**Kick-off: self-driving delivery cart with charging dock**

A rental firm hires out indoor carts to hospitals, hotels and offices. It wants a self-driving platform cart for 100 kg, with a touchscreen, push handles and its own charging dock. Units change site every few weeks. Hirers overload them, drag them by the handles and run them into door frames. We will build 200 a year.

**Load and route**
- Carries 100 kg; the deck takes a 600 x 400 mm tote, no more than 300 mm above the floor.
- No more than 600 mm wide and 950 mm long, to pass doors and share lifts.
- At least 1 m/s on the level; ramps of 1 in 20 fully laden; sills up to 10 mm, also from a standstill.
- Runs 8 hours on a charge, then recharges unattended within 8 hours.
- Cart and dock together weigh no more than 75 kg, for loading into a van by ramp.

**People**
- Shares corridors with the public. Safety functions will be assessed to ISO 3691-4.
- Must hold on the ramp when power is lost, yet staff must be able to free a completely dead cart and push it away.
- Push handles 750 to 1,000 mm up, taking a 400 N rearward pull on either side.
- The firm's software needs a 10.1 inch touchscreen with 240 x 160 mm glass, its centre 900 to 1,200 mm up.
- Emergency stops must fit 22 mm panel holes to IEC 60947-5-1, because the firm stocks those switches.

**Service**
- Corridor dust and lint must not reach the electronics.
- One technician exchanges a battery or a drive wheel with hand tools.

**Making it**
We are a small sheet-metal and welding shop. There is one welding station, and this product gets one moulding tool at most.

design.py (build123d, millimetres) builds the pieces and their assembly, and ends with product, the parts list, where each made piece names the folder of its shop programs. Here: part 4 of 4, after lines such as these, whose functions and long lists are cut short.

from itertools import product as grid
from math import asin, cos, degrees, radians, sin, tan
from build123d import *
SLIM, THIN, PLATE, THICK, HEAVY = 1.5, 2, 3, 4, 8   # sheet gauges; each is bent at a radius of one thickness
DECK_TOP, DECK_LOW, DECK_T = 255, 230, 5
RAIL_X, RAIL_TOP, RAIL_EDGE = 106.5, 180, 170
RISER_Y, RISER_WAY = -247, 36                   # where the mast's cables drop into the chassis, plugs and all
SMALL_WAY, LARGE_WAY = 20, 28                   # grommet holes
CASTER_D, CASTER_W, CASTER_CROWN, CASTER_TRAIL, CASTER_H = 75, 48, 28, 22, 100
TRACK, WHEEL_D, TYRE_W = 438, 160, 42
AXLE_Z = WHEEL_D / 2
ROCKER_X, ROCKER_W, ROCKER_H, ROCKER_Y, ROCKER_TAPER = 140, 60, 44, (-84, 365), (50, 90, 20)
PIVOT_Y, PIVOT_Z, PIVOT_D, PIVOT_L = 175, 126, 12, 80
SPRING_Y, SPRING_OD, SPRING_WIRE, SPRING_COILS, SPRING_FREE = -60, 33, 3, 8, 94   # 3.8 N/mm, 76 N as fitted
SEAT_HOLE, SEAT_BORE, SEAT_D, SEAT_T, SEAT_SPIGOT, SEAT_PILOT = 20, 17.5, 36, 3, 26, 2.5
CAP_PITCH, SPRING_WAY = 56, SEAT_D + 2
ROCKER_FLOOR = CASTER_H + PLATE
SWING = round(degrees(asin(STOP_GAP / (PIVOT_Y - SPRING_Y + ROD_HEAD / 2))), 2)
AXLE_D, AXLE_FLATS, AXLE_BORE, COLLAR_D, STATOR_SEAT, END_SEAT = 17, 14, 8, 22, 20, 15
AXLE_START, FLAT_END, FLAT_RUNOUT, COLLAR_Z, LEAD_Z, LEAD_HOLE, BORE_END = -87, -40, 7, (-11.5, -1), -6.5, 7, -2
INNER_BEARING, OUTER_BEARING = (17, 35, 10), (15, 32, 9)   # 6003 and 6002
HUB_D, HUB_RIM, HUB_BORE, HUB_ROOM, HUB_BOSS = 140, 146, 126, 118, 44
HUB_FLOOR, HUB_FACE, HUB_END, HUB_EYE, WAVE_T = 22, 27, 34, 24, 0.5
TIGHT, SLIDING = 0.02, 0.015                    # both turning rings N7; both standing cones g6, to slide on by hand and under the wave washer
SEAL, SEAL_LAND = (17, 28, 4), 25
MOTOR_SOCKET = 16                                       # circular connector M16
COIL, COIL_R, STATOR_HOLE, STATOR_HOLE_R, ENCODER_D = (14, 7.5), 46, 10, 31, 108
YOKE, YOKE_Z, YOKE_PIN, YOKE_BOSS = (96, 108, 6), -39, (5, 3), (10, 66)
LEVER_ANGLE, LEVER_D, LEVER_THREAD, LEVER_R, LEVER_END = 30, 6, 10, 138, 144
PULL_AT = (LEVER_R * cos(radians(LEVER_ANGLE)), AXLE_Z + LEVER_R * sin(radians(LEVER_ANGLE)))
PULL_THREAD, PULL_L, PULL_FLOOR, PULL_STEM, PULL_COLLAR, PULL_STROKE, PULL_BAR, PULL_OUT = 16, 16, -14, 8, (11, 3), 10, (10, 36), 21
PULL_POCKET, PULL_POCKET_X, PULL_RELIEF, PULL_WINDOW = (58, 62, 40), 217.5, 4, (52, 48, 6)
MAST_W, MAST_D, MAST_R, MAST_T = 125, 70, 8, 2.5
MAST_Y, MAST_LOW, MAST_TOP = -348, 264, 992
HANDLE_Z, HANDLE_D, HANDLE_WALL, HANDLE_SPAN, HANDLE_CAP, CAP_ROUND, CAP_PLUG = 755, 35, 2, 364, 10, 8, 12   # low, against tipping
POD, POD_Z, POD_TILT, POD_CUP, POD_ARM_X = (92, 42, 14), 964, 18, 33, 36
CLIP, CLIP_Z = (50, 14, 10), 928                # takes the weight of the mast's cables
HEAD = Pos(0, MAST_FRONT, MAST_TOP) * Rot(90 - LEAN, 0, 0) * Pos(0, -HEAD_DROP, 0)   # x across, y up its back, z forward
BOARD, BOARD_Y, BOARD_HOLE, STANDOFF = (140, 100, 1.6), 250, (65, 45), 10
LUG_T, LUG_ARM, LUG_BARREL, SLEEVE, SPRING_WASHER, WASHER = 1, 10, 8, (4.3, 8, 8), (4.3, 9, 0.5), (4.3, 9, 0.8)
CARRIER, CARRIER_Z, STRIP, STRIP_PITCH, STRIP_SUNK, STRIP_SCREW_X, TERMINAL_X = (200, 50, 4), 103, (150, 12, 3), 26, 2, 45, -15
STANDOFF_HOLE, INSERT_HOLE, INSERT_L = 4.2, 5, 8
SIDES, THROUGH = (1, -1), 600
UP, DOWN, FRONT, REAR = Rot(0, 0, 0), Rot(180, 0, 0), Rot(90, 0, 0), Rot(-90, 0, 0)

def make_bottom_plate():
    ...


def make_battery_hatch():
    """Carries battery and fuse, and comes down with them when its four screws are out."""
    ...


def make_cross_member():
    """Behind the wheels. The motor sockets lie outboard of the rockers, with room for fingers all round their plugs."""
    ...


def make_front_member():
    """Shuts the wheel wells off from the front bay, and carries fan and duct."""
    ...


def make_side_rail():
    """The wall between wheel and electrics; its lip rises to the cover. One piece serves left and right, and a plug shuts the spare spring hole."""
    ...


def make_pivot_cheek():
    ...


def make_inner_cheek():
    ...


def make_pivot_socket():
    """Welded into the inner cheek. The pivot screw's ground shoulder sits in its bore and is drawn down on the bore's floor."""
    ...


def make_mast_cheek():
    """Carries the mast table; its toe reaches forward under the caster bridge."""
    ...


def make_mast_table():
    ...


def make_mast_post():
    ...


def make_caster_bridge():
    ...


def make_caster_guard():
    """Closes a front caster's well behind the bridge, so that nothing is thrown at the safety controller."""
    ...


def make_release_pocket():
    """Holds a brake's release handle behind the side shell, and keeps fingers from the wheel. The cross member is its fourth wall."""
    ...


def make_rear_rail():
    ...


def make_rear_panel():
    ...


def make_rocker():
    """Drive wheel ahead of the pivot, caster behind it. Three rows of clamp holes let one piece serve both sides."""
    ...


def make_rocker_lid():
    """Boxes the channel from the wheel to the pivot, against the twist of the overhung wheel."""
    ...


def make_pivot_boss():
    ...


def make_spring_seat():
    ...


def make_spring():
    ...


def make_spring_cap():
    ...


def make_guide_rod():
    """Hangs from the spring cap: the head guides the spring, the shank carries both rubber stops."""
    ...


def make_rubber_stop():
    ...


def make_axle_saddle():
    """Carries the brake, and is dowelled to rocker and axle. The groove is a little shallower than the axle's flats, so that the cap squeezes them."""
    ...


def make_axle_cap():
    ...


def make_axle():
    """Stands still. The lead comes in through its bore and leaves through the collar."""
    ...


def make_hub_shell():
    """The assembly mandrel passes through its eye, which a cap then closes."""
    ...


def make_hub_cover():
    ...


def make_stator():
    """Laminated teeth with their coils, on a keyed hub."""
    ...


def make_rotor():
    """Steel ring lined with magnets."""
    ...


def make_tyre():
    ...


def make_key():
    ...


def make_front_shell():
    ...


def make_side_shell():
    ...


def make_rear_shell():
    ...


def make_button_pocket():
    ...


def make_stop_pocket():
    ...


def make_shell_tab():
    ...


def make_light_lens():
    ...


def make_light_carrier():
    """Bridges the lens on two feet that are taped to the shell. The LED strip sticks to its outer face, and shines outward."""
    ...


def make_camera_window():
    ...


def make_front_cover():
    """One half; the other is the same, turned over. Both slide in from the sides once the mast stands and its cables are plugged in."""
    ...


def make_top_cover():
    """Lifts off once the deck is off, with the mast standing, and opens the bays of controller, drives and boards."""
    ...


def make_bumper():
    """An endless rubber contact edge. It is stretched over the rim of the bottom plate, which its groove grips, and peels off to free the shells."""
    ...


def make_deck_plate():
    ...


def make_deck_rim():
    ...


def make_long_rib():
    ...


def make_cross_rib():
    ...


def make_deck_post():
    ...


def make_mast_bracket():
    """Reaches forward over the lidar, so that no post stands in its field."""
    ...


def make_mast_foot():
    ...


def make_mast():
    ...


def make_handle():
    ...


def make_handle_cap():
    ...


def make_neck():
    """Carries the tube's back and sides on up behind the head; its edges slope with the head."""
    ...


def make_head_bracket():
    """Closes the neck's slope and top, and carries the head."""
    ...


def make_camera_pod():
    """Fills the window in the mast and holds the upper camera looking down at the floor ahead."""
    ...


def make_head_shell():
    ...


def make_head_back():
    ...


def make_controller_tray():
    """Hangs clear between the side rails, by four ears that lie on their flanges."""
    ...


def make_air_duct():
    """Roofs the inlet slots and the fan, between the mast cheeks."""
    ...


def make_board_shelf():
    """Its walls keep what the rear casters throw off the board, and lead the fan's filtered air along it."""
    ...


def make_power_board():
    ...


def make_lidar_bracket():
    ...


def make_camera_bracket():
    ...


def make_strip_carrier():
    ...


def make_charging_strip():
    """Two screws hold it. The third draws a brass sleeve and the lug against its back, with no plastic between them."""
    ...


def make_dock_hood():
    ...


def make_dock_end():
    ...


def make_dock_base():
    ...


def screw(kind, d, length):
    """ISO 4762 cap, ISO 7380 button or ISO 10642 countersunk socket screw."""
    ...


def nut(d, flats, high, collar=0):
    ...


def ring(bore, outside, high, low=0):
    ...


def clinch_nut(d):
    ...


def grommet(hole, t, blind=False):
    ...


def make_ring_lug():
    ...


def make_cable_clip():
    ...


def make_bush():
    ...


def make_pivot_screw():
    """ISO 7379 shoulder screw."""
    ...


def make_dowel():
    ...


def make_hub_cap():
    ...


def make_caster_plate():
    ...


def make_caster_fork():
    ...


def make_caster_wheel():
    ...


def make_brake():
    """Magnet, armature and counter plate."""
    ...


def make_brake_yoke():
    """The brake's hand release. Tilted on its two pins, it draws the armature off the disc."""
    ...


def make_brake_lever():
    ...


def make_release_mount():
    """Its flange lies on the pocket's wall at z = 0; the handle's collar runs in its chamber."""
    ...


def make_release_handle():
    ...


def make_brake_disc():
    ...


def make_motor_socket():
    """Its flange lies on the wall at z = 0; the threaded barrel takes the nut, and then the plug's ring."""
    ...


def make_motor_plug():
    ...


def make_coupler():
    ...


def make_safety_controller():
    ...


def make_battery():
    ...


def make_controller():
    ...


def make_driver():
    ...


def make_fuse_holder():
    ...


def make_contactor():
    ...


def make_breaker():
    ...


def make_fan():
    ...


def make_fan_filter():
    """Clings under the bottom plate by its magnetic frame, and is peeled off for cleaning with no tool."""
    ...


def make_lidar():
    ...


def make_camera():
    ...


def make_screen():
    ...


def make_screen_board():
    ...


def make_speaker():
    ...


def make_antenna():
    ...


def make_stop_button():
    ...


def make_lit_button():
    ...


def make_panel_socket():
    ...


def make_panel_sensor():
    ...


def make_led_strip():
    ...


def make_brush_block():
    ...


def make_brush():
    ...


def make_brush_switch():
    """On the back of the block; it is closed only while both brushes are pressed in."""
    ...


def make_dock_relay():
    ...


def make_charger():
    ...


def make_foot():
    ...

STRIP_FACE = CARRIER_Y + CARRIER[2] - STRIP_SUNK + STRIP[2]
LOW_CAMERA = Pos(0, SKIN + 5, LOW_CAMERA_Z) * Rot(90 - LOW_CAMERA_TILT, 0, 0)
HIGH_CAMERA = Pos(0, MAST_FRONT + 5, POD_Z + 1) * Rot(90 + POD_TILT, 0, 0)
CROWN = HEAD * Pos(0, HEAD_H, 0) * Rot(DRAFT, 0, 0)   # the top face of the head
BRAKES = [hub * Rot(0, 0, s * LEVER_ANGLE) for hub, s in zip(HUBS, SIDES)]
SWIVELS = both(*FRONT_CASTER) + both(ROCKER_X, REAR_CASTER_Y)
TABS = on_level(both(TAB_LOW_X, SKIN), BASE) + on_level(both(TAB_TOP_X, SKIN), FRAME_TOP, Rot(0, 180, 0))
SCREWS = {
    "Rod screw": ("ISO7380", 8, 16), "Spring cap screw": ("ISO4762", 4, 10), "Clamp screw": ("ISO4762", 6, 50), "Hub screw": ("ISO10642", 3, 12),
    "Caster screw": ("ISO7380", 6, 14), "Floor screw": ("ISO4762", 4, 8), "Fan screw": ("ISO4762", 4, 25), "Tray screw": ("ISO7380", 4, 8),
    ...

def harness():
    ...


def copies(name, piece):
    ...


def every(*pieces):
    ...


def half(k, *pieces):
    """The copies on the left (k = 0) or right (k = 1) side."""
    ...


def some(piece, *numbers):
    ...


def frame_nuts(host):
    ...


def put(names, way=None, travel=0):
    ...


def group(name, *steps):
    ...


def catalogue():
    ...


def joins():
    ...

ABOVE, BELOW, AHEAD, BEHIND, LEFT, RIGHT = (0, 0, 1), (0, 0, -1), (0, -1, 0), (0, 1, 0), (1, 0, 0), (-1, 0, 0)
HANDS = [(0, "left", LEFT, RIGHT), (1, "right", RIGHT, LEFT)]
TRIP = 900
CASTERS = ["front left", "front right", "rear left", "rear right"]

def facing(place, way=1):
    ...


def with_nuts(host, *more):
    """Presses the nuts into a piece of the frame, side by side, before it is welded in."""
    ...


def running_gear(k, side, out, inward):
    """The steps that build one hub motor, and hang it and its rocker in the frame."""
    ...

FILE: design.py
def order():
    fore, aft, crown = facing(HEAD), facing(HEAD, -1), facing(CROWN * REAR)
    return [
        put("Bottom plate-1"), put(list(frame_nuts("Bottom plate-1")), BELOW, 10), put(every("Floor nut"), ABOVE, 10),
        put(every("Pivot cheek", "Inner cheek", "Mast cheek"), ABOVE, 20), put("Pivot socket-1", RIGHT, 10), put("Pivot socket-2", LEFT, 10),
        *[step for rail in every("Side rail", "Rear rail") for step in (with_nuts(rail), put(f"@{rail.lower()}", ABOVE, 140))],
        with_nuts("Cross member-1", put(some("Deck nut", 1, 2, 5, 6), BELOW, 10)), put("@cross member-1", ABOVE, 150),
        with_nuts("Front member-1", put(some("Deck nut", 3, 4, 7, 8), BELOW, 10)), put("@front member-1", ABOVE, 150),
        with_nuts("Rear panel-1"), put("@rear panel-1", ABOVE, 150),
        group("bridge", put("Caster bridge-1"), put(every("Caster nut")[:8], ABOVE, 10)), {"put": ["@bridge"], "path": [[0, 0, THICK], [0, -100, 0]]},
        put("Mast table-1", ABOVE, 10), put(every("Mast post"), ABOVE, 10), put(every("Caster guard"), ABOVE, 140), put("Release pocket-1", LEFT, 50), put("Release pocket-2", RIGHT, 50),
        # Fan and duct go in from the front, over the caster bridge and under the mast table.
        {"put": ["Fan-1"], "path": [[0, -5, 0], [0, 0, 50], [0, -250, 0]]}, put(every("Fan screw"), AHEAD, 260),
        {"put": ["Air duct-1"], "path": [[0, -5, 0], [0, 0, 50], [0, -250, 0]]}, put(every("Duct screw"), AHEAD, 250),
        put(some("Small grommet", 1, 2) + some("Large grommet", 1, 2), BEHIND, 12), put(some("Large grommet", 3, 4, 5), BEHIND, 12),
        put("Rail grommet-1", LEFT, 12), put("Rail grommet-2", RIGHT, 12), put(["Small grommet-3", "Riser grommet-1", *every("Rail plug")], ABOVE, 12),
        put(every("Motor socket"), BEHIND, 25), *[{"put": half(k, "Socket nut"), "path": [[0, -30, 0], [s * 150, 0, 0]]} for k, s in enumerate(SIDES)], put("Mast coupler-1", RIGHT, 10),
        *[step for hand in HANDS for step in running_gear(*hand)],
        *[put([f"Caster {part}-{n}" for part in ("plate", "fork", "wheel")], BELOW, 100) for n in (1, 2, 3, 4)],
        *[{"put": [name for n, name in enumerate(every("Caster screw")) if n % 4 // 2 == k and n // 8 == row], "path": [[0, 0, -14.5], [s * x, y, 0], [0, 0, -100]]}
          for k, s in enumerate(SIDES) for row, (x, y) in enumerate(((8, 0), (22, -3)))],
        put(every("Motor driver", "Safety controller"), ABOVE, 150), put(every("Floor screw"), ABOVE, 150),
        group("tray", put("Controller tray-1"), put(every("Tray nut"), BELOW, 10), put("Controller-1", ABOVE, 40), put(every("Controller screw"), ABOVE, 60)),
        put("@tray", ABOVE, 70), put(every("Tray screw"), ABOVE, 20),
        group("carrier", put("Strip carrier-1"), put(every("Charging strip"), BEHIND, 10), put(every("Strip screw", "Terminal screw"), BEHIND, 30),
              put(every("Strip washer", "Terminal sleeve"), AHEAD, 20), put(every("Strip nut", "Ring lug"), AHEAD, 15), put(every("Terminal washer"), AHEAD, 15), put(every("Terminal nut"), AHEAD, 15)),
        put("@carrier", BEHIND, 30), put(every("Carrier screw"), BEHIND, 15),
        group("shelf", put("Board shelf-1"), put(every("Shelf nut", "Shelf standoff"), BELOW, 15), put("Contactor-1", ABOVE, 15), put(every("Contactor screw"), ABOVE, 60)),
        put("@shelf", ABOVE, 100), put(every("Shelf screw"), ABOVE, 20), put("Power board-1", ABOVE, 90), put(every("Board screw"), ABOVE, 15),
        put(every("Breaker", "Charging socket", "USB socket", "Dock sensor"), BEHIND, 50), put(every("Breaker screw"), BEHIND, 10), put(some("Panel nut", 4, 5, 6), AHEAD, 30),
        group("lower camera", put("Camera bracket-1"), put(every("Bracket nut"), ABOVE, 10), put("Depth camera-1", facing(LOW_CAMERA), 20), put(some("Camera screw", 1, 2), facing(LOW_CAMERA, -1), 10)),
        put("@lower camera", AHEAD, 60), put(every("Stand screw"), BELOW, 15),
        group("lidar", put("Lidar bracket-1"), put("Lidar-1", ABOVE, 10), put(every("Lidar screw"), BELOW, 10)),
        put("@lidar", ABOVE, 60), put(every("Bracket screw"), ABOVE, 15),
        *[group(f"tab {n}", put(f"Shell tab-{n}"), put(f"Tab nut-{n}", facing(tab), 10)) for n, tab in enumerate(TABS, 1)],
        *[group(f"light {n}", put(f"Light carrier-{n}"), put(f"LED strip-{n}", (s, -1, 0), 30)) for n, s in enumerate(SIDES, 1)],
        group("front shell", put("Front shell-1"), put(every("Button pocket", "Stop pocket"), BEHIND, 20), *[put(f"@tab {n}", BEHIND, 20) for n in (1, 2, 3, 4)],
              put("Camera window-1", BEHIND, 20), put("Light lens-1", (-1, 1, 0), 30), put("Light lens-2", (1, 1, 0), 30), put("@light 1", (-1, 1, 0), 30), put("@light 2", (1, 1, 0), 30),
              put(every("Power button", "Reset button") + ["Stop button-1"], AHEAD, 80), put(some("Panel nut", 1, 2, 3), BEHIND, 45)),
        group("rear shell", put("Rear shell-1"), put(every("Sonar"), BEHIND, 35), put(some("Panel nut", 9, 10), AHEAD, 30)),
        put("@front shell", AHEAD, 240), put("@rear shell", BEHIND, 240), put("Side shell-1", LEFT, 20), put("Side shell-2", RIGHT, 20),
        put(every("Shell screw")[:8], LEFT, 10), put(every("Shell screw")[8:16], RIGHT, 10), put(every("Shell screw")[16:], BEHIND, 10), put(every("Tab screw"), BELOW, 15),
        {"put": ["Bumper-1"], "in_place": "wound"},
        group("head bracket", put("Head bracket-1"), put(every("Neck nut"), aft, 10)),
        group("pod", put("Camera pod-1"), put(every("Pod insert"), BEHIND, 12), put("Depth camera-2", facing(HIGH_CAMERA), 40), put(some("Camera screw", 3, 4), facing(HIGH_CAMERA, -1), 10)),
        group("head back", put("Head back-1"), put(every("Head standoff"), aft, 15), put("Large grommet-6", fore, 12), put("Speaker-1", fore, 10), put(every("Speaker screw"), fore, 20),
              put("Release button-1", aft, 40), put("Panel nut-8", fore, 35)),
        group("head shell", put("Head shell-1"), put(every("Head insert"), aft, 15), put("Antenna-1", RIGHT, 20), put("Antenna-2", LEFT, 20),
              put("Stop button-2", crown, 45), put("Panel nut-7", facing(CROWN * FRONT), 40), put("Screen-1", fore, 15)),
        group("mast", put("Mast foot-1"), put("Mast-1", ABOVE, 25), put("Handle-1", LEFT, 250), put("Neck-1", ABOVE, 10), put("@head bracket", fore, 20),
              put("Handle cap-1", LEFT, 15), put("Handle cap-2", RIGHT, 15), put("Mast bracket-1", BELOW, 10), put(every("Foot screw"), BELOW, 25),
              {"put": ["Cable clip-1"], "path": [[0, -5, 0], [0, 0, POD_Z - CLIP_Z], [0, -MAST_D, 0]]},
              put("@pod", AHEAD, 75), put(every("Pod screw"), BEHIND, 15), put("@head back", fore, 20), put(every("Neck screw"), fore, 15),
              put("Screen board-1", fore, 20), put(every("Screen board screw"), fore, 20), put("@head shell", fore, 40), put(every("Head screw"), aft, 15)),
        # The front bay is still open from above while the mast's cables are led down and plugged in.
        put("@mast", ABOVE, 20), put(every("Mast screw"), ABOVE, 30), put("Front cover-1", LEFT, 270), put("Front cover-2", RIGHT, 270),
        put("Top cover-1", ABOVE, 50), put(every("Cover screw"), ABOVE, 20),
        group("deck", put("Deck plate-1"), put("Deck rim-1", BELOW, 30), put(every("Long rib", "Cross rib", "Deck post"), BELOW, 30)),
        {"put": ["@deck"], "path": [[0, 0, 40], [0, 120, 0]]}, put(every("Deck screw"), ABOVE, 75),
        group("hatch", put("Battery hatch-1"), put(every("Hatch nut"), BELOW, 10), put(every("Battery", "Fuse holder"), ABOVE, 20), put(every("Battery screw"), ABOVE, 90)),
        put("@hatch", BELOW, 100), put(every("Hatch screw"), BELOW, 15), put("Fan filter-1", BELOW, 15),
        group("dock hood", put("Dock hood-1"), put("Dock end-1", LEFT, 10), put("Dock end-2", RIGHT, 10), put(every("Brush block", "Brush", "Brush switch"), BEHIND, 40), put(every("Brush screw"), AHEAD, 12),
              put("Beacon-1", AHEAD, 35), put("Panel nut-11", BEHIND, 30)),
        group("dock", put("Dock base-1"), put(some("Dock nut", 1, 2), BEHIND, 10), put(some("Dock nut", 3, 4), AHEAD, 10), put("Charger-1", ABOVE, 30),
              put("Dock relay-1", ABOVE, 30), put(every("Charger screw", "Relay screw", "Dock foot"), BELOW, 12), put(every("Relay nut"), ABOVE, 30),
              put("@dock hood", ABOVE, 280), put(some("Dock screw", 1, 2), AHEAD, 10), put(some("Dock screw", 3, 4), BEHIND, 10)),
        put("@dock", BEHIND, 50),
    ]


def mechanism():
    bodies, joints, stops, springs, couples, drives = {"frame": ["Bottom plate-1"]}, [], [], [], [], []
    for (k, side, out, _), s in zip(HANDS, SIDES):
        rocker, wheel = f"{side} rocker", f"{side} wheel"
        bodies[rocker] = [*half(k, "Rocker", "Rocker lid", "Pivot boss", "Bush", "Spring seat", "Axle saddle", "Dowel", "Axle pin", "Axle cap", "Clamp screw", "Clamp nut", "Brake", "Brake screw",
                                "Axle", "Key", "Lead grommet", "Axle grommet", "Stator", "Encoder board", "Inner bearing cone", "Outer bearing cone", "Wave washer"),
                          f"Caster plate-{k + 3}", *[name for piece in ("Caster screw", "Caster nut") for name in every(piece)[8 + 4 * k:12 + 4 * k]]]
        bodies[wheel] = half(k, "Hub shell", "Hub cover", "Hub cap", "Hub screw", "Rotor", "Tyre", "Encoder ring", "Inner bearing cup", "Outer bearing cup", "Axle seal", "Brake disc")
        joints += [{"name": rocker, "type": "hinge", "on": "frame", "moves": rocker, "at": [s * ROCKER_X, PIVOT_Y, PIVOT_Z], "axis": LEFT, "range": [-SWING, SWING]},
                   {"name": wheel, "type": "hinge", "on": rocker, "moves": wheel, "at": [s * TRACK / 2, 0, AXLE_Z], "axis": LEFT}]
        stops += [{"joint": rocker, "at": -SWING, "between": [f"Spring seat-{k + 1}", f"Rubber stop-{k + 1}"]},
                  {"joint": rocker, "at": SWING, "between": [f"Rocker-{k + 1}", f"Rubber stop-{k + 3}"]}]
        springs.append({"copy": f"Spring-{k + 1}", "from": [rocker, [s * ROCKER_X, SPRING_Y, ROCKER_FLOOR + SEAT_T]], "to": ["frame", [s * ROCKER_X, SPRING_Y, RAIL_TOP]]})
        drives.append({"joint": wheel, "by": half(k, "Stator", "Rotor"), "rated": 8, "peak": 15, "speed": round(degrees(1200 / AXLE_Z)), "brake": True})   # 1.2 m/s
        pull, lever, handle, mount = f"{side} release", f"{side} brake lever", f"Release handle-{k + 1}", f"Release mount-{k + 1}"
        bodies[pull], bodies[lever] = [handle], half(k, "Brake yoke", "Brake lever")
        joints += [{"name": pull, "type": "slide", "on": "frame", "moves": pull, "at": [s * PULL_POCKET_X, *PULL_AT], "axis": out, "range": [0, PULL_STROKE], "holds_by": [handle, mount]},
                   {"name": lever, "type": "hinge", "on": rocker, "moves": lever, "at": [s * (TRACK / 2 + YOKE_Z), 0, AXLE_Z], "axis": [round(v, 4) for v in BRAKES[k].x_axis.direction]}]
        stops += [{"joint": pull, "at": at, "between": [handle, mount]} for at in (0, PULL_STROKE)]
        couples.append({"follows": lever, "drive": pull, "ratio": round(degrees(1 / LEVER_R), 3), "cable": True})
    for n, (name, (x, y), carrier) in enumerate(zip(CASTERS, SWIVELS, ("frame", "frame", "left rocker", "right rocker")), 1):
        bodies[f"{name} fork"], bodies[f"{name} caster"] = [f"Caster fork-{n}"], [f"Caster wheel-{n}"]
        joints += [{"name": f"{name} swivel", "type": "hinge", "on": carrier, "moves": f"{name} fork", "at": [x, y, CASTER_H - 15], "axis": ABOVE},
                   {"name": f"{name} caster", "type": "hinge", "on": f"{name} fork", "moves": f"{name} caster", "at": [x, y - CASTER_TRAIL, CASTER_D / 2], "axis": LEFT}]
    bodies["dock"] = every("Dock base", "Dock hood", "Dock end", "Dock nut", "Dock screw", "Dock foot", "Charger", "Charger screw", "Brush block", "Brush", "Brush screw", "Brush switch",
                           "Dock relay", "Relay screw", "Relay nut", "Beacon") + ["Panel nut-11"]
    joints.append({"name": "dock", "type": "slide", "on": "frame", "moves": "dock", "at": [0, STRIP_FACE, CARRIER_Z], "axis": BEHIND, "range": [0, TRIP], "loose": True})
    return {"bodies": bodies, "joints": joints, "stops": stops, "springs": springs, "couples": couples, "drives": drives}


def drive(distance):
    return {"roll": distance, "dock": distance}


def swivels(angle):
    return {f"{name} swivel": s * angle for name, s in zip(CASTERS, SIDES * 2)}


if __name__ == "__main__":
    assembly = Compound(children=[
        *copies("Bottom plate", make_bottom_plate()),  # Bottom plate
        *copies("Cross member", make_cross_member()),  # Cross member
        *copies("Front member", make_front_member()),  # Front member
        *copies("Side rail", make_side_rail()),  # Side rail
        *copies("Pivot cheek", make_pivot_cheek()),  # Pivot cheek
        *copies("Inner cheek", make_inner_cheek()),  # Inner cheek
        *copies("Pivot socket", make_pivot_socket()),  # Pivot socket
        *copies("Mast cheek", make_mast_cheek()),  # Mast cheek
        *copies("Mast table", make_mast_table()),  # Mast table
        *copies("Mast post", make_mast_post()),  # Mast post
        *copies("Caster bridge", make_caster_bridge()),  # Caster bridge
        *copies("Caster guard", make_caster_guard()),  # Caster guard
        *copies("Release pocket", make_release_pocket()),  # Release pocket
        *copies("Rear rail", make_rear_rail()),  # Rear rail
        *copies("Rear panel", make_rear_panel()),  # Rear panel
        *copies("Frame nut", clinch_nut(4)),  # Frame nut
        *copies("Caster nut", clinch_nut(6)),  # Caster nut
        *copies("Deck nut", clinch_nut(6)),  # Deck nut
        *copies("Floor nut", clinch_nut(5)),  # Floor nut
        *copies("Small grommet", grommet(SMALL_WAY, PLATE)),  # Small grommet
        *copies("Large grommet", grommet(LARGE_WAY, PLATE)),  # Large grommet
        *copies("Riser grommet", grommet(RISER_WAY, HEAVY)),  # Riser grommet
        *copies("Rail grommet", grommet(SMALL_WAY, THIN)),  # Rail grommet
        *copies("Rail plug", grommet(SPRING_WAY, THIN, blind=True)),  # Rail plug
        *copies("Motor socket", make_motor_socket()),  # Motor socket
        *copies("Socket nut", nut(MOTOR_SOCKET, 19, 3)),  # Socket nut
        *copies("Motor plug", make_motor_plug()),  # Motor plug
        *copies("Rocker", make_rocker()),  # Rocker
        *copies("Rocker lid", make_rocker_lid()),  # Rocker lid
        *copies("Clamp nut", clinch_nut(6)),  # Clamp nut
        *copies("Pivot boss", make_pivot_boss()),  # Pivot boss
        *copies("Bush", make_bush()),  # Bush
        *copies("Pivot screw", make_pivot_screw()),  # Pivot screw
        *copies("Spring seat", make_spring_seat()),  # Spring seat
        *copies("Spring", make_spring()),  # Spring
        *copies("Spring cap", make_spring_cap()),  # Spring cap
        *copies("Guide rod", make_guide_rod()),  # Guide rod
        *copies("Rod screw", screw(*SCREWS["Rod screw"])),  # Rod screw
        *copies("Spring cap screw", screw(*SCREWS["Spring cap screw"])),  # Spring cap screw
        *copies("Rubber stop", make_rubber_stop()),  # Rubber stop
        *copies("Rod washer", ring(8.4, 24, 2)),  # Rod washer
        *copies("Rod nut", nut(8, 13, 6.8, 2.4)),  # Rod nut
        *copies("Axle saddle", make_axle_saddle()),  # Axle saddle
        *copies("Dowel", make_dowel()),  # Dowel
        *copies("Axle pin", make_dowel()),  # Axle pin
        *copies("Axle cap", make_axle_cap()),  # Axle cap
        *copies("Clamp screw", screw(*SCREWS["Clamp screw"])),  # Clamp screw
        *copies("Brake", make_brake()),  # Brake
        *copies("Brake disc", make_brake_disc()),  # Brake disc
        *copies("Brake yoke", make_brake_yoke()),  # Brake yoke
        *copies("Brake lever", make_brake_lever()),  # Brake lever
        *copies("Release mount", make_release_mount()),  # Release mount
        *copies("Release handle", make_release_handle()),  # Release handle
        *copies("Release nut", nut(PULL_THREAD, 19, 3)),  # Release nut
        *copies("Brake screw", screw(*SCREWS["Brake screw"])),  # Brake screw
        *copies("Axle", make_axle()),  # Axle
        *copies("Key", make_key()),  # Key
        *copies("Lead grommet", ring(5, LEAD_HOLE + 0.2, 9)),  # Lead grommet
        *copies("Axle grommet", ring(5.3, AXLE_BORE + 0.2, 8)),  # Axle grommet
        *copies("Stator", make_stator()),  # Stator
        *copies("Rotor", make_rotor()),  # Rotor
        *copies("Hub shell", make_hub_shell()),  # Hub shell
        *copies("Hub cover", make_hub_cover()),  # Hub cover
        *copies("Tyre", make_tyre()),  # Tyre
        *copies("Encoder board", ring(HUB_BOSS + 4, ENCODER_D, 1.6)),  # Encoder board
        *copies("Encoder ring", ring(HUB_BOSS, 56, 3.5)),  # Encoder ring
        *copies("Inner bearing cone", ring(INNER_BEARING[0], 22.8, INNER_BEARING[2])),  # Inner bearing cone
        *copies("Inner bearing cup", ring(22.8, *INNER_BEARING[1:])),  # Inner bearing cup
        *copies("Outer bearing cone", ring(OUTER_BEARING[0], 20.4, OUTER_BEARING[2])),  # Outer bearing cone
        *copies("Outer bearing cup", ring(20.4, *OUTER_BEARING[1:])),  # Outer bearing cup
        *copies("Wave washer", ring(END_SEAT + 0.2, 19.8, WAVE_T)),  # Wave washer
        *copies("Axle seal", ring(SEAL[0] - SLIDING, *SEAL[1:])),  # Axle seal
        *copies("Hub cap", make_hub_cap()),  # Hub cap
        *copies("Hub screw", screw(*SCREWS["Hub screw"])),  # Hub screw
        *copies("Caster plate", make_caster_plate()),  # Caster plate
        *copies("Caster fork", make_caster_fork()),  # Caster fork
        *copies("Caster wheel", make_caster_wheel()),  # Caster wheel
        *copies("Caster screw", screw(*SCREWS["Caster screw"])),  # Caster screw
        *copies("Battery hatch", make_battery_hatch()),  # Battery hatch
        *copies("Hatch nut", clinch_nut(4)),  # Hatch nut
        *copies("Hatch screw", screw(*SCREWS["Hatch screw"])),  # Hatch screw
        *copies("Battery", make_battery()),  # Battery
        *copies("Fuse holder", make_fuse_holder()),  # Fuse holder
        *copies("Battery screw", screw(*SCREWS["Battery screw"])),  # Battery screw
        *copies("Motor driver", make_driver()),  # Motor driver
        *copies("Safety controller", make_safety_controller()),  # Safety controller
        *copies("Mast coupler", make_coupler()),  # Mast coupler
        *copies("Floor screw", screw(*SCREWS["Floor screw"])),  # Floor screw
        *copies("Fan", make_fan()),  # Fan
        *copies("Fan filter", make_fan_filter()),  # Fan filter
        *copies("Fan screw", screw(*SCREWS["Fan screw"])),  # Fan screw
        *copies("Air duct", make_air_duct()),  # Air duct
        *copies("Duct screw", screw(*SCREWS["Duct screw"])),  # Duct screw
        *copies("Controller tray", make_controller_tray()),  # Controller tray
        *copies("Tray nut", clinch_nut(4)),  # Tray nut
        *copies("Tray screw", screw(*SCREWS["Tray screw"])),  # Tray screw
        *copies("Controller", make_controller()),  # Controller
        *copies("Controller screw", screw(*SCREWS["Controller screw"])),  # Controller screw
        *copies("Board shelf", make_board_shelf()),  # Board shelf
        *copies("Shelf nut", clinch_nut(4)),  # Shelf nut
        *copies("Shelf standoff", ring(3, STANDOFF_HOLE, STANDOFF)),  # Shelf standoff
        *copies("Shelf screw", screw(*SCREWS["Shelf screw"])),  # Shelf screw
        *copies("Power board", make_power_board()),  # Power board
        *copies("Board screw", screw(*SCREWS["Board screw"])),  # Board screw
        *copies("Contactor", make_contactor()),  # Contactor
        *copies("Contactor screw", screw(*SCREWS["Contactor screw"])),  # Contactor screw
        *copies("Breaker", make_breaker()),  # Breaker
        *copies("Breaker screw", screw(*SCREWS["Breaker screw"])),  # Breaker screw
        *copies("Power button", make_lit_button()),  # Power button
        *copies("Reset button", make_lit_button()),  # Reset button
        *copies("Release button", make_lit_button()),  # Release button
        *copies("Stop button", make_stop_button()),  # Stop button
        *copies("Charging socket", make_panel_socket()),  # Charging socket
        *copies("USB socket", make_panel_socket()),  # USB socket
        *copies("Dock sensor", make_panel_sensor()),  # Dock sensor
        *copies("Sonar", make_panel_sensor()),  # Sonar
        *copies("Panel nut", nut(22, 25, 3.5)),  # Panel nut
        *copies("Strip carrier", make_strip_carrier()),  # Strip carrier
        *copies("Charging strip", make_charging_strip()),  # Charging strip
        *copies("Strip screw", screw(*SCREWS["Strip screw"])),  # Strip screw
        *copies("Strip washer", ring(*WASHER)),  # Strip washer
        *copies("Strip nut", nut(4, 7, 3.2, 1.8)),  # Strip nut
        *copies("Terminal screw", screw(*SCREWS["Terminal screw"])),  # Terminal screw
        *copies("Terminal sleeve", ring(*SLEEVE)),  # Terminal sleeve
        *copies("Ring lug", make_ring_lug()),  # Ring lug
        *copies("Terminal washer", ring(*SPRING_WASHER)),  # Terminal washer
        *copies("Terminal nut", nut(4, 7, 3.2, 1.8)),  # Terminal nut
        *copies("Carrier screw", screw(*SCREWS["Carrier screw"])),  # Carrier screw
        *copies("Camera bracket", make_camera_bracket()),  # Camera bracket
        *copies("Bracket nut", clinch_nut(4)),  # Bracket nut
        *copies("Stand screw", screw(*SCREWS["Stand screw"])),  # Stand screw
        *copies("Depth camera", make_camera()),  # Depth camera
        *copies("Camera screw", screw(*SCREWS["Camera screw"])),  # Camera screw
        *copies("Lidar bracket", make_lidar_bracket()),  # Lidar bracket
        *copies("Lidar", make_lidar()),  # Lidar
        *copies("Lidar screw", screw(*SCREWS["Lidar screw"])),  # Lidar screw
        *copies("Bracket screw", screw(*SCREWS["Bracket screw"])),  # Bracket screw
        *copies("Front shell", make_front_shell()),  # Front shell
        *copies("Button pocket", make_button_pocket()),  # Button pocket
        *copies("Stop pocket", make_stop_pocket()),  # Stop pocket
        *copies("Shell tab", make_shell_tab()),  # Shell tab
        *copies("Tab nut", clinch_nut(4)),  # Tab nut
        *copies("Camera window", make_camera_window()),  # Camera window
        *copies("Light lens", make_light_lens()),  # Light lens
        *copies("Light carrier", make_light_carrier()),  # Light carrier
        *copies("LED strip", make_led_strip()),  # LED strip
        *copies("Side shell", make_side_shell()),  # Side shell
        *copies("Rear shell", make_rear_shell()),  # Rear shell
        *copies("Shell screw", screw(*SCREWS["Shell screw"])),  # Shell screw
        *copies("Tab screw", screw(*SCREWS["Tab screw"])),  # Tab screw
        *copies("Bumper", make_bumper()),  # Bumper
        *copies("Front cover", make_front_cover()),  # Front cover
        *copies("Top cover", make_top_cover()),  # Top cover
        *copies("Cover screw", screw(*SCREWS["Cover screw"])),  # Cover screw
        *copies("Mast bracket", make_mast_bracket()),  # Mast bracket
        *copies("Mast screw", screw(*SCREWS["Mast screw"])),  # Mast screw
        *copies("Foot screw", screw(*SCREWS["Foot screw"])),  # Foot screw
        *copies("Mast foot", make_mast_foot()),  # Mast foot
        *copies("Mast", make_mast()),  # Mast
        *copies("Handle", make_handle()),  # Handle
        *copies("Handle cap", make_handle_cap()),  # Handle cap
        *copies("Neck", make_neck()),  # Neck
        *copies("Head bracket", make_head_bracket()),  # Head bracket
        *copies("Neck nut", clinch_nut(5)),  # Neck nut
        *copies("Cable clip", make_cable_clip()),  # Cable clip
        *copies("Camera pod", make_camera_pod()),  # Camera pod
        *copies("Pod insert", ring(4, 5, INSERT_L, -INSERT_L)),  # Pod insert
        *copies("Pod screw", screw(*SCREWS["Pod screw"])),  # Pod screw
        *copies("Head back", make_head_back()),  # Head back
        *copies("Neck screw", screw(*SCREWS["Neck screw"])),  # Neck screw
        *copies("Head standoff", ring(3, STANDOFF_HOLE, STANDOFF)),  # Head standoff
        *copies("Screen board", make_screen_board()),  # Screen board
        *copies("Screen board screw", screw(*SCREWS["Screen board screw"])),  # Screen board screw
        *copies("Speaker", make_speaker()),  # Speaker
        *copies("Speaker screw", screw(*SCREWS["Speaker screw"])),  # Speaker screw
        *copies("Head shell", make_head_shell()),  # Head shell
        *copies("Head insert", ring(4, 5, INSERT_L, -INSERT_L)),  # Head insert
        *copies("Head screw", screw(*SCREWS["Head screw"])),  # Head screw
        *copies("Antenna", make_antenna()),  # Antenna
        *copies("Screen", make_screen()),  # Screen
        *copies("Deck post", make_deck_post()),  # Deck post
        *copies("Deck plate", make_deck_plate()),  # Deck plate
        *copies("Deck rim", make_deck_rim()),  # Deck rim
        *copies("Long rib", make_long_rib()),  # Long rib
        *copies("Cross rib", make_cross_rib()),  # Cross rib
        *copies("Deck screw", screw(*SCREWS["Deck screw"])),  # Deck screw
        *copies("Dock base", make_dock_base()),  # Dock base
        *copies("Dock hood", make_dock_hood()),  # Dock hood
        *copies("Dock end", make_dock_end()),  # Dock end
        *copies("Dock nut", clinch_nut(4)),  # Dock nut
        *copies("Dock screw", screw(*SCREWS["Dock screw"])),  # Dock screw
        *copies("Dock foot", make_foot()),  # Dock foot
        *copies("Charger", make_charger()),  # Charger
        *copies("Charger screw", screw(*SCREWS["Charger screw"])),  # Charger screw
        *copies("Brush block", make_brush_block()),  # Brush block
        *copies("Brush", make_brush()),  # Brush
        *copies("Brush screw", screw(*SCREWS["Brush screw"])),  # Brush screw
        *copies("Brush switch", make_brush_switch()),  # Brush switch
        *copies("Dock relay", make_dock_relay()),  # Dock relay
        *copies("Relay screw", screw(*SCREWS["Relay screw"])),  # Relay screw
        *copies("Relay nut", nut(4, 7, 3.2, 1.8)),  # Relay nut
        *copies("Beacon", make_panel_sensor()),  # Beacon
    ])
    product = {
        "name": "Self-driving delivery cart, 100 kg",
        "yearly": 200,
        "pieces": catalogue(),
        **mechanism(),
        "joins": joins(),
        "rolls": {"along": AHEAD, "wheels": [["left wheel", "Tyre-1"], ["right wheel", "Tyre-2"], *[[f"{name} caster", f"Caster wheel-{n}"] for n, name in enumerate(CASTERS, 1)]]},
        "tools": [{"on": "Deck plate-1", "at": [0, 40, DECK_TOP], "payload_kg": 100}],
        "carries": [{"on": ["Deck plate-1"], "newtons": 1000}],
        # Pack rail, 25.6 V, 30 A: battery, fuse, breaker, contactor, driver, on 6 mm2; each hub motor (13 A at peak) and its encoder on one lead through its axle.
        # Board rail, 25.6 V, 5 A, from the breaker. Only the board's sleeping processor (5 V, 0.1 W) is always on it. The power button makes it close the main relay;
        # it opens the relay at the next press, once the computers have shut down, or when the pack falls to 23 V.
        # At the dock it shuts the cart down in the same way once the charge flows, and closes the relay again when the current has tapered off.
        # Main rail, behind that relay, 4.2 A at most: controller 1 A (through two diodes, so under its 28 V while charging), both 12 V converters, and a 3 A fuse
        # to the safety controller, which feeds the contactor's coil (0.12 A) and both brakes (0.85 A each to lift, then held at half voltage by the board's switches).
        # Head 12 V, 2 A: screen board, screen and speaker, 1.3 A. Chassis 12 V, 2 A: lidar; light strips; fan, sonars, dock sensor and button lamp; 0.9 A on three fuses.
        # 5 V: both cameras by USB from the controller, both encoders from the driver.
        # Stops: the safety controller watches the lidar's two field outputs, both stop buttons on two pulsed channels, the contact edge by its 8k2 end resistor, and the contactor's mirror contact.
        # Any of them drops both stop inputs of the driver, which brakes at once (1 s and 0.6 m from 1.2 m/s, laden); after 1.2 s the contactor opens and the brakes close.
        # Buttons and edge latch until the reset button is pressed; the driver is then precharged through the board before the contactor closes.
        # The lidar's protective field stops the cart short of a leg or wall: it begins ahead of the head, and grows with the speed to 1.2 m. In reverse the sonars watch, at 0.1 m/s at most.
        # The contact edge guards only the creep of 0.1 m/s, in docking and beside things: of its 8 mm, 2 switch it, 2 pass in 20 ms and 4 stop the laden cart.
        # With the supply lost, the brakes' 300 N stop the laden cart in 0.4 m (0.6 m down 4 degrees), and hold it on that slope 2.7 times over.
        # While the release button is held, the brakes lift with the drives off. A dead cart is freed by the two release handles; before each start the driver tries both brakes, and won't run with one locked out.
        # The controller reaches the board and the battery's coulomb counter by RS-485, the driver by CAN, lidar and screen board by Ethernet. Sonars and dock sensor go to the board's processor.
        # Charging, 29.2 V, 5 A: charger, dock relay, brushes, strips, then two diodes, the charge relay and a fuse on the board, battery. The brushes are dead until the cart has pressed both in,
        # and again before it parts from them; the board's relay ends the charge, and rests closed for a cart that is off or flat. The dock's beacon hangs on its charger.
        # The rear socket has diodes of its own, so its pins are dead too; a plug in it links the third pin to minus, which holds the contactor open.
        # The battery gives 768 Wh: 8.5 h at the mean of 90 W. Cables of several cores are drawn as one line, and the small plugs are left out
        "cables": harness(),
        "order": order(),
        "show": [{"light": True, "seconds": 0.3}, {"move": {**drive(150), **swivels(180)}, "seconds": 1}, {"move": drive(TRIP), "seconds": 1.8},
                 {"move": {**drive(TRIP - 150), **swivels(0)}, "seconds": 1}, {"move": drive(0), "seconds": 1.8}],
        # The mass is the sum of the pieces: about 63 kg for the cart and 4.4 kg for its dock.
        "spec": {"grams": 67500, "volts": 25.6, "watts": 90, "run_hours": 8,
                 "loads": [{"on": "Handle-1", "newtons": 400, "way": BEHIND, "at": [HANDLE_SPAN / 2 - 60, MAST_Y, HANDLE_Z]}]},
    }
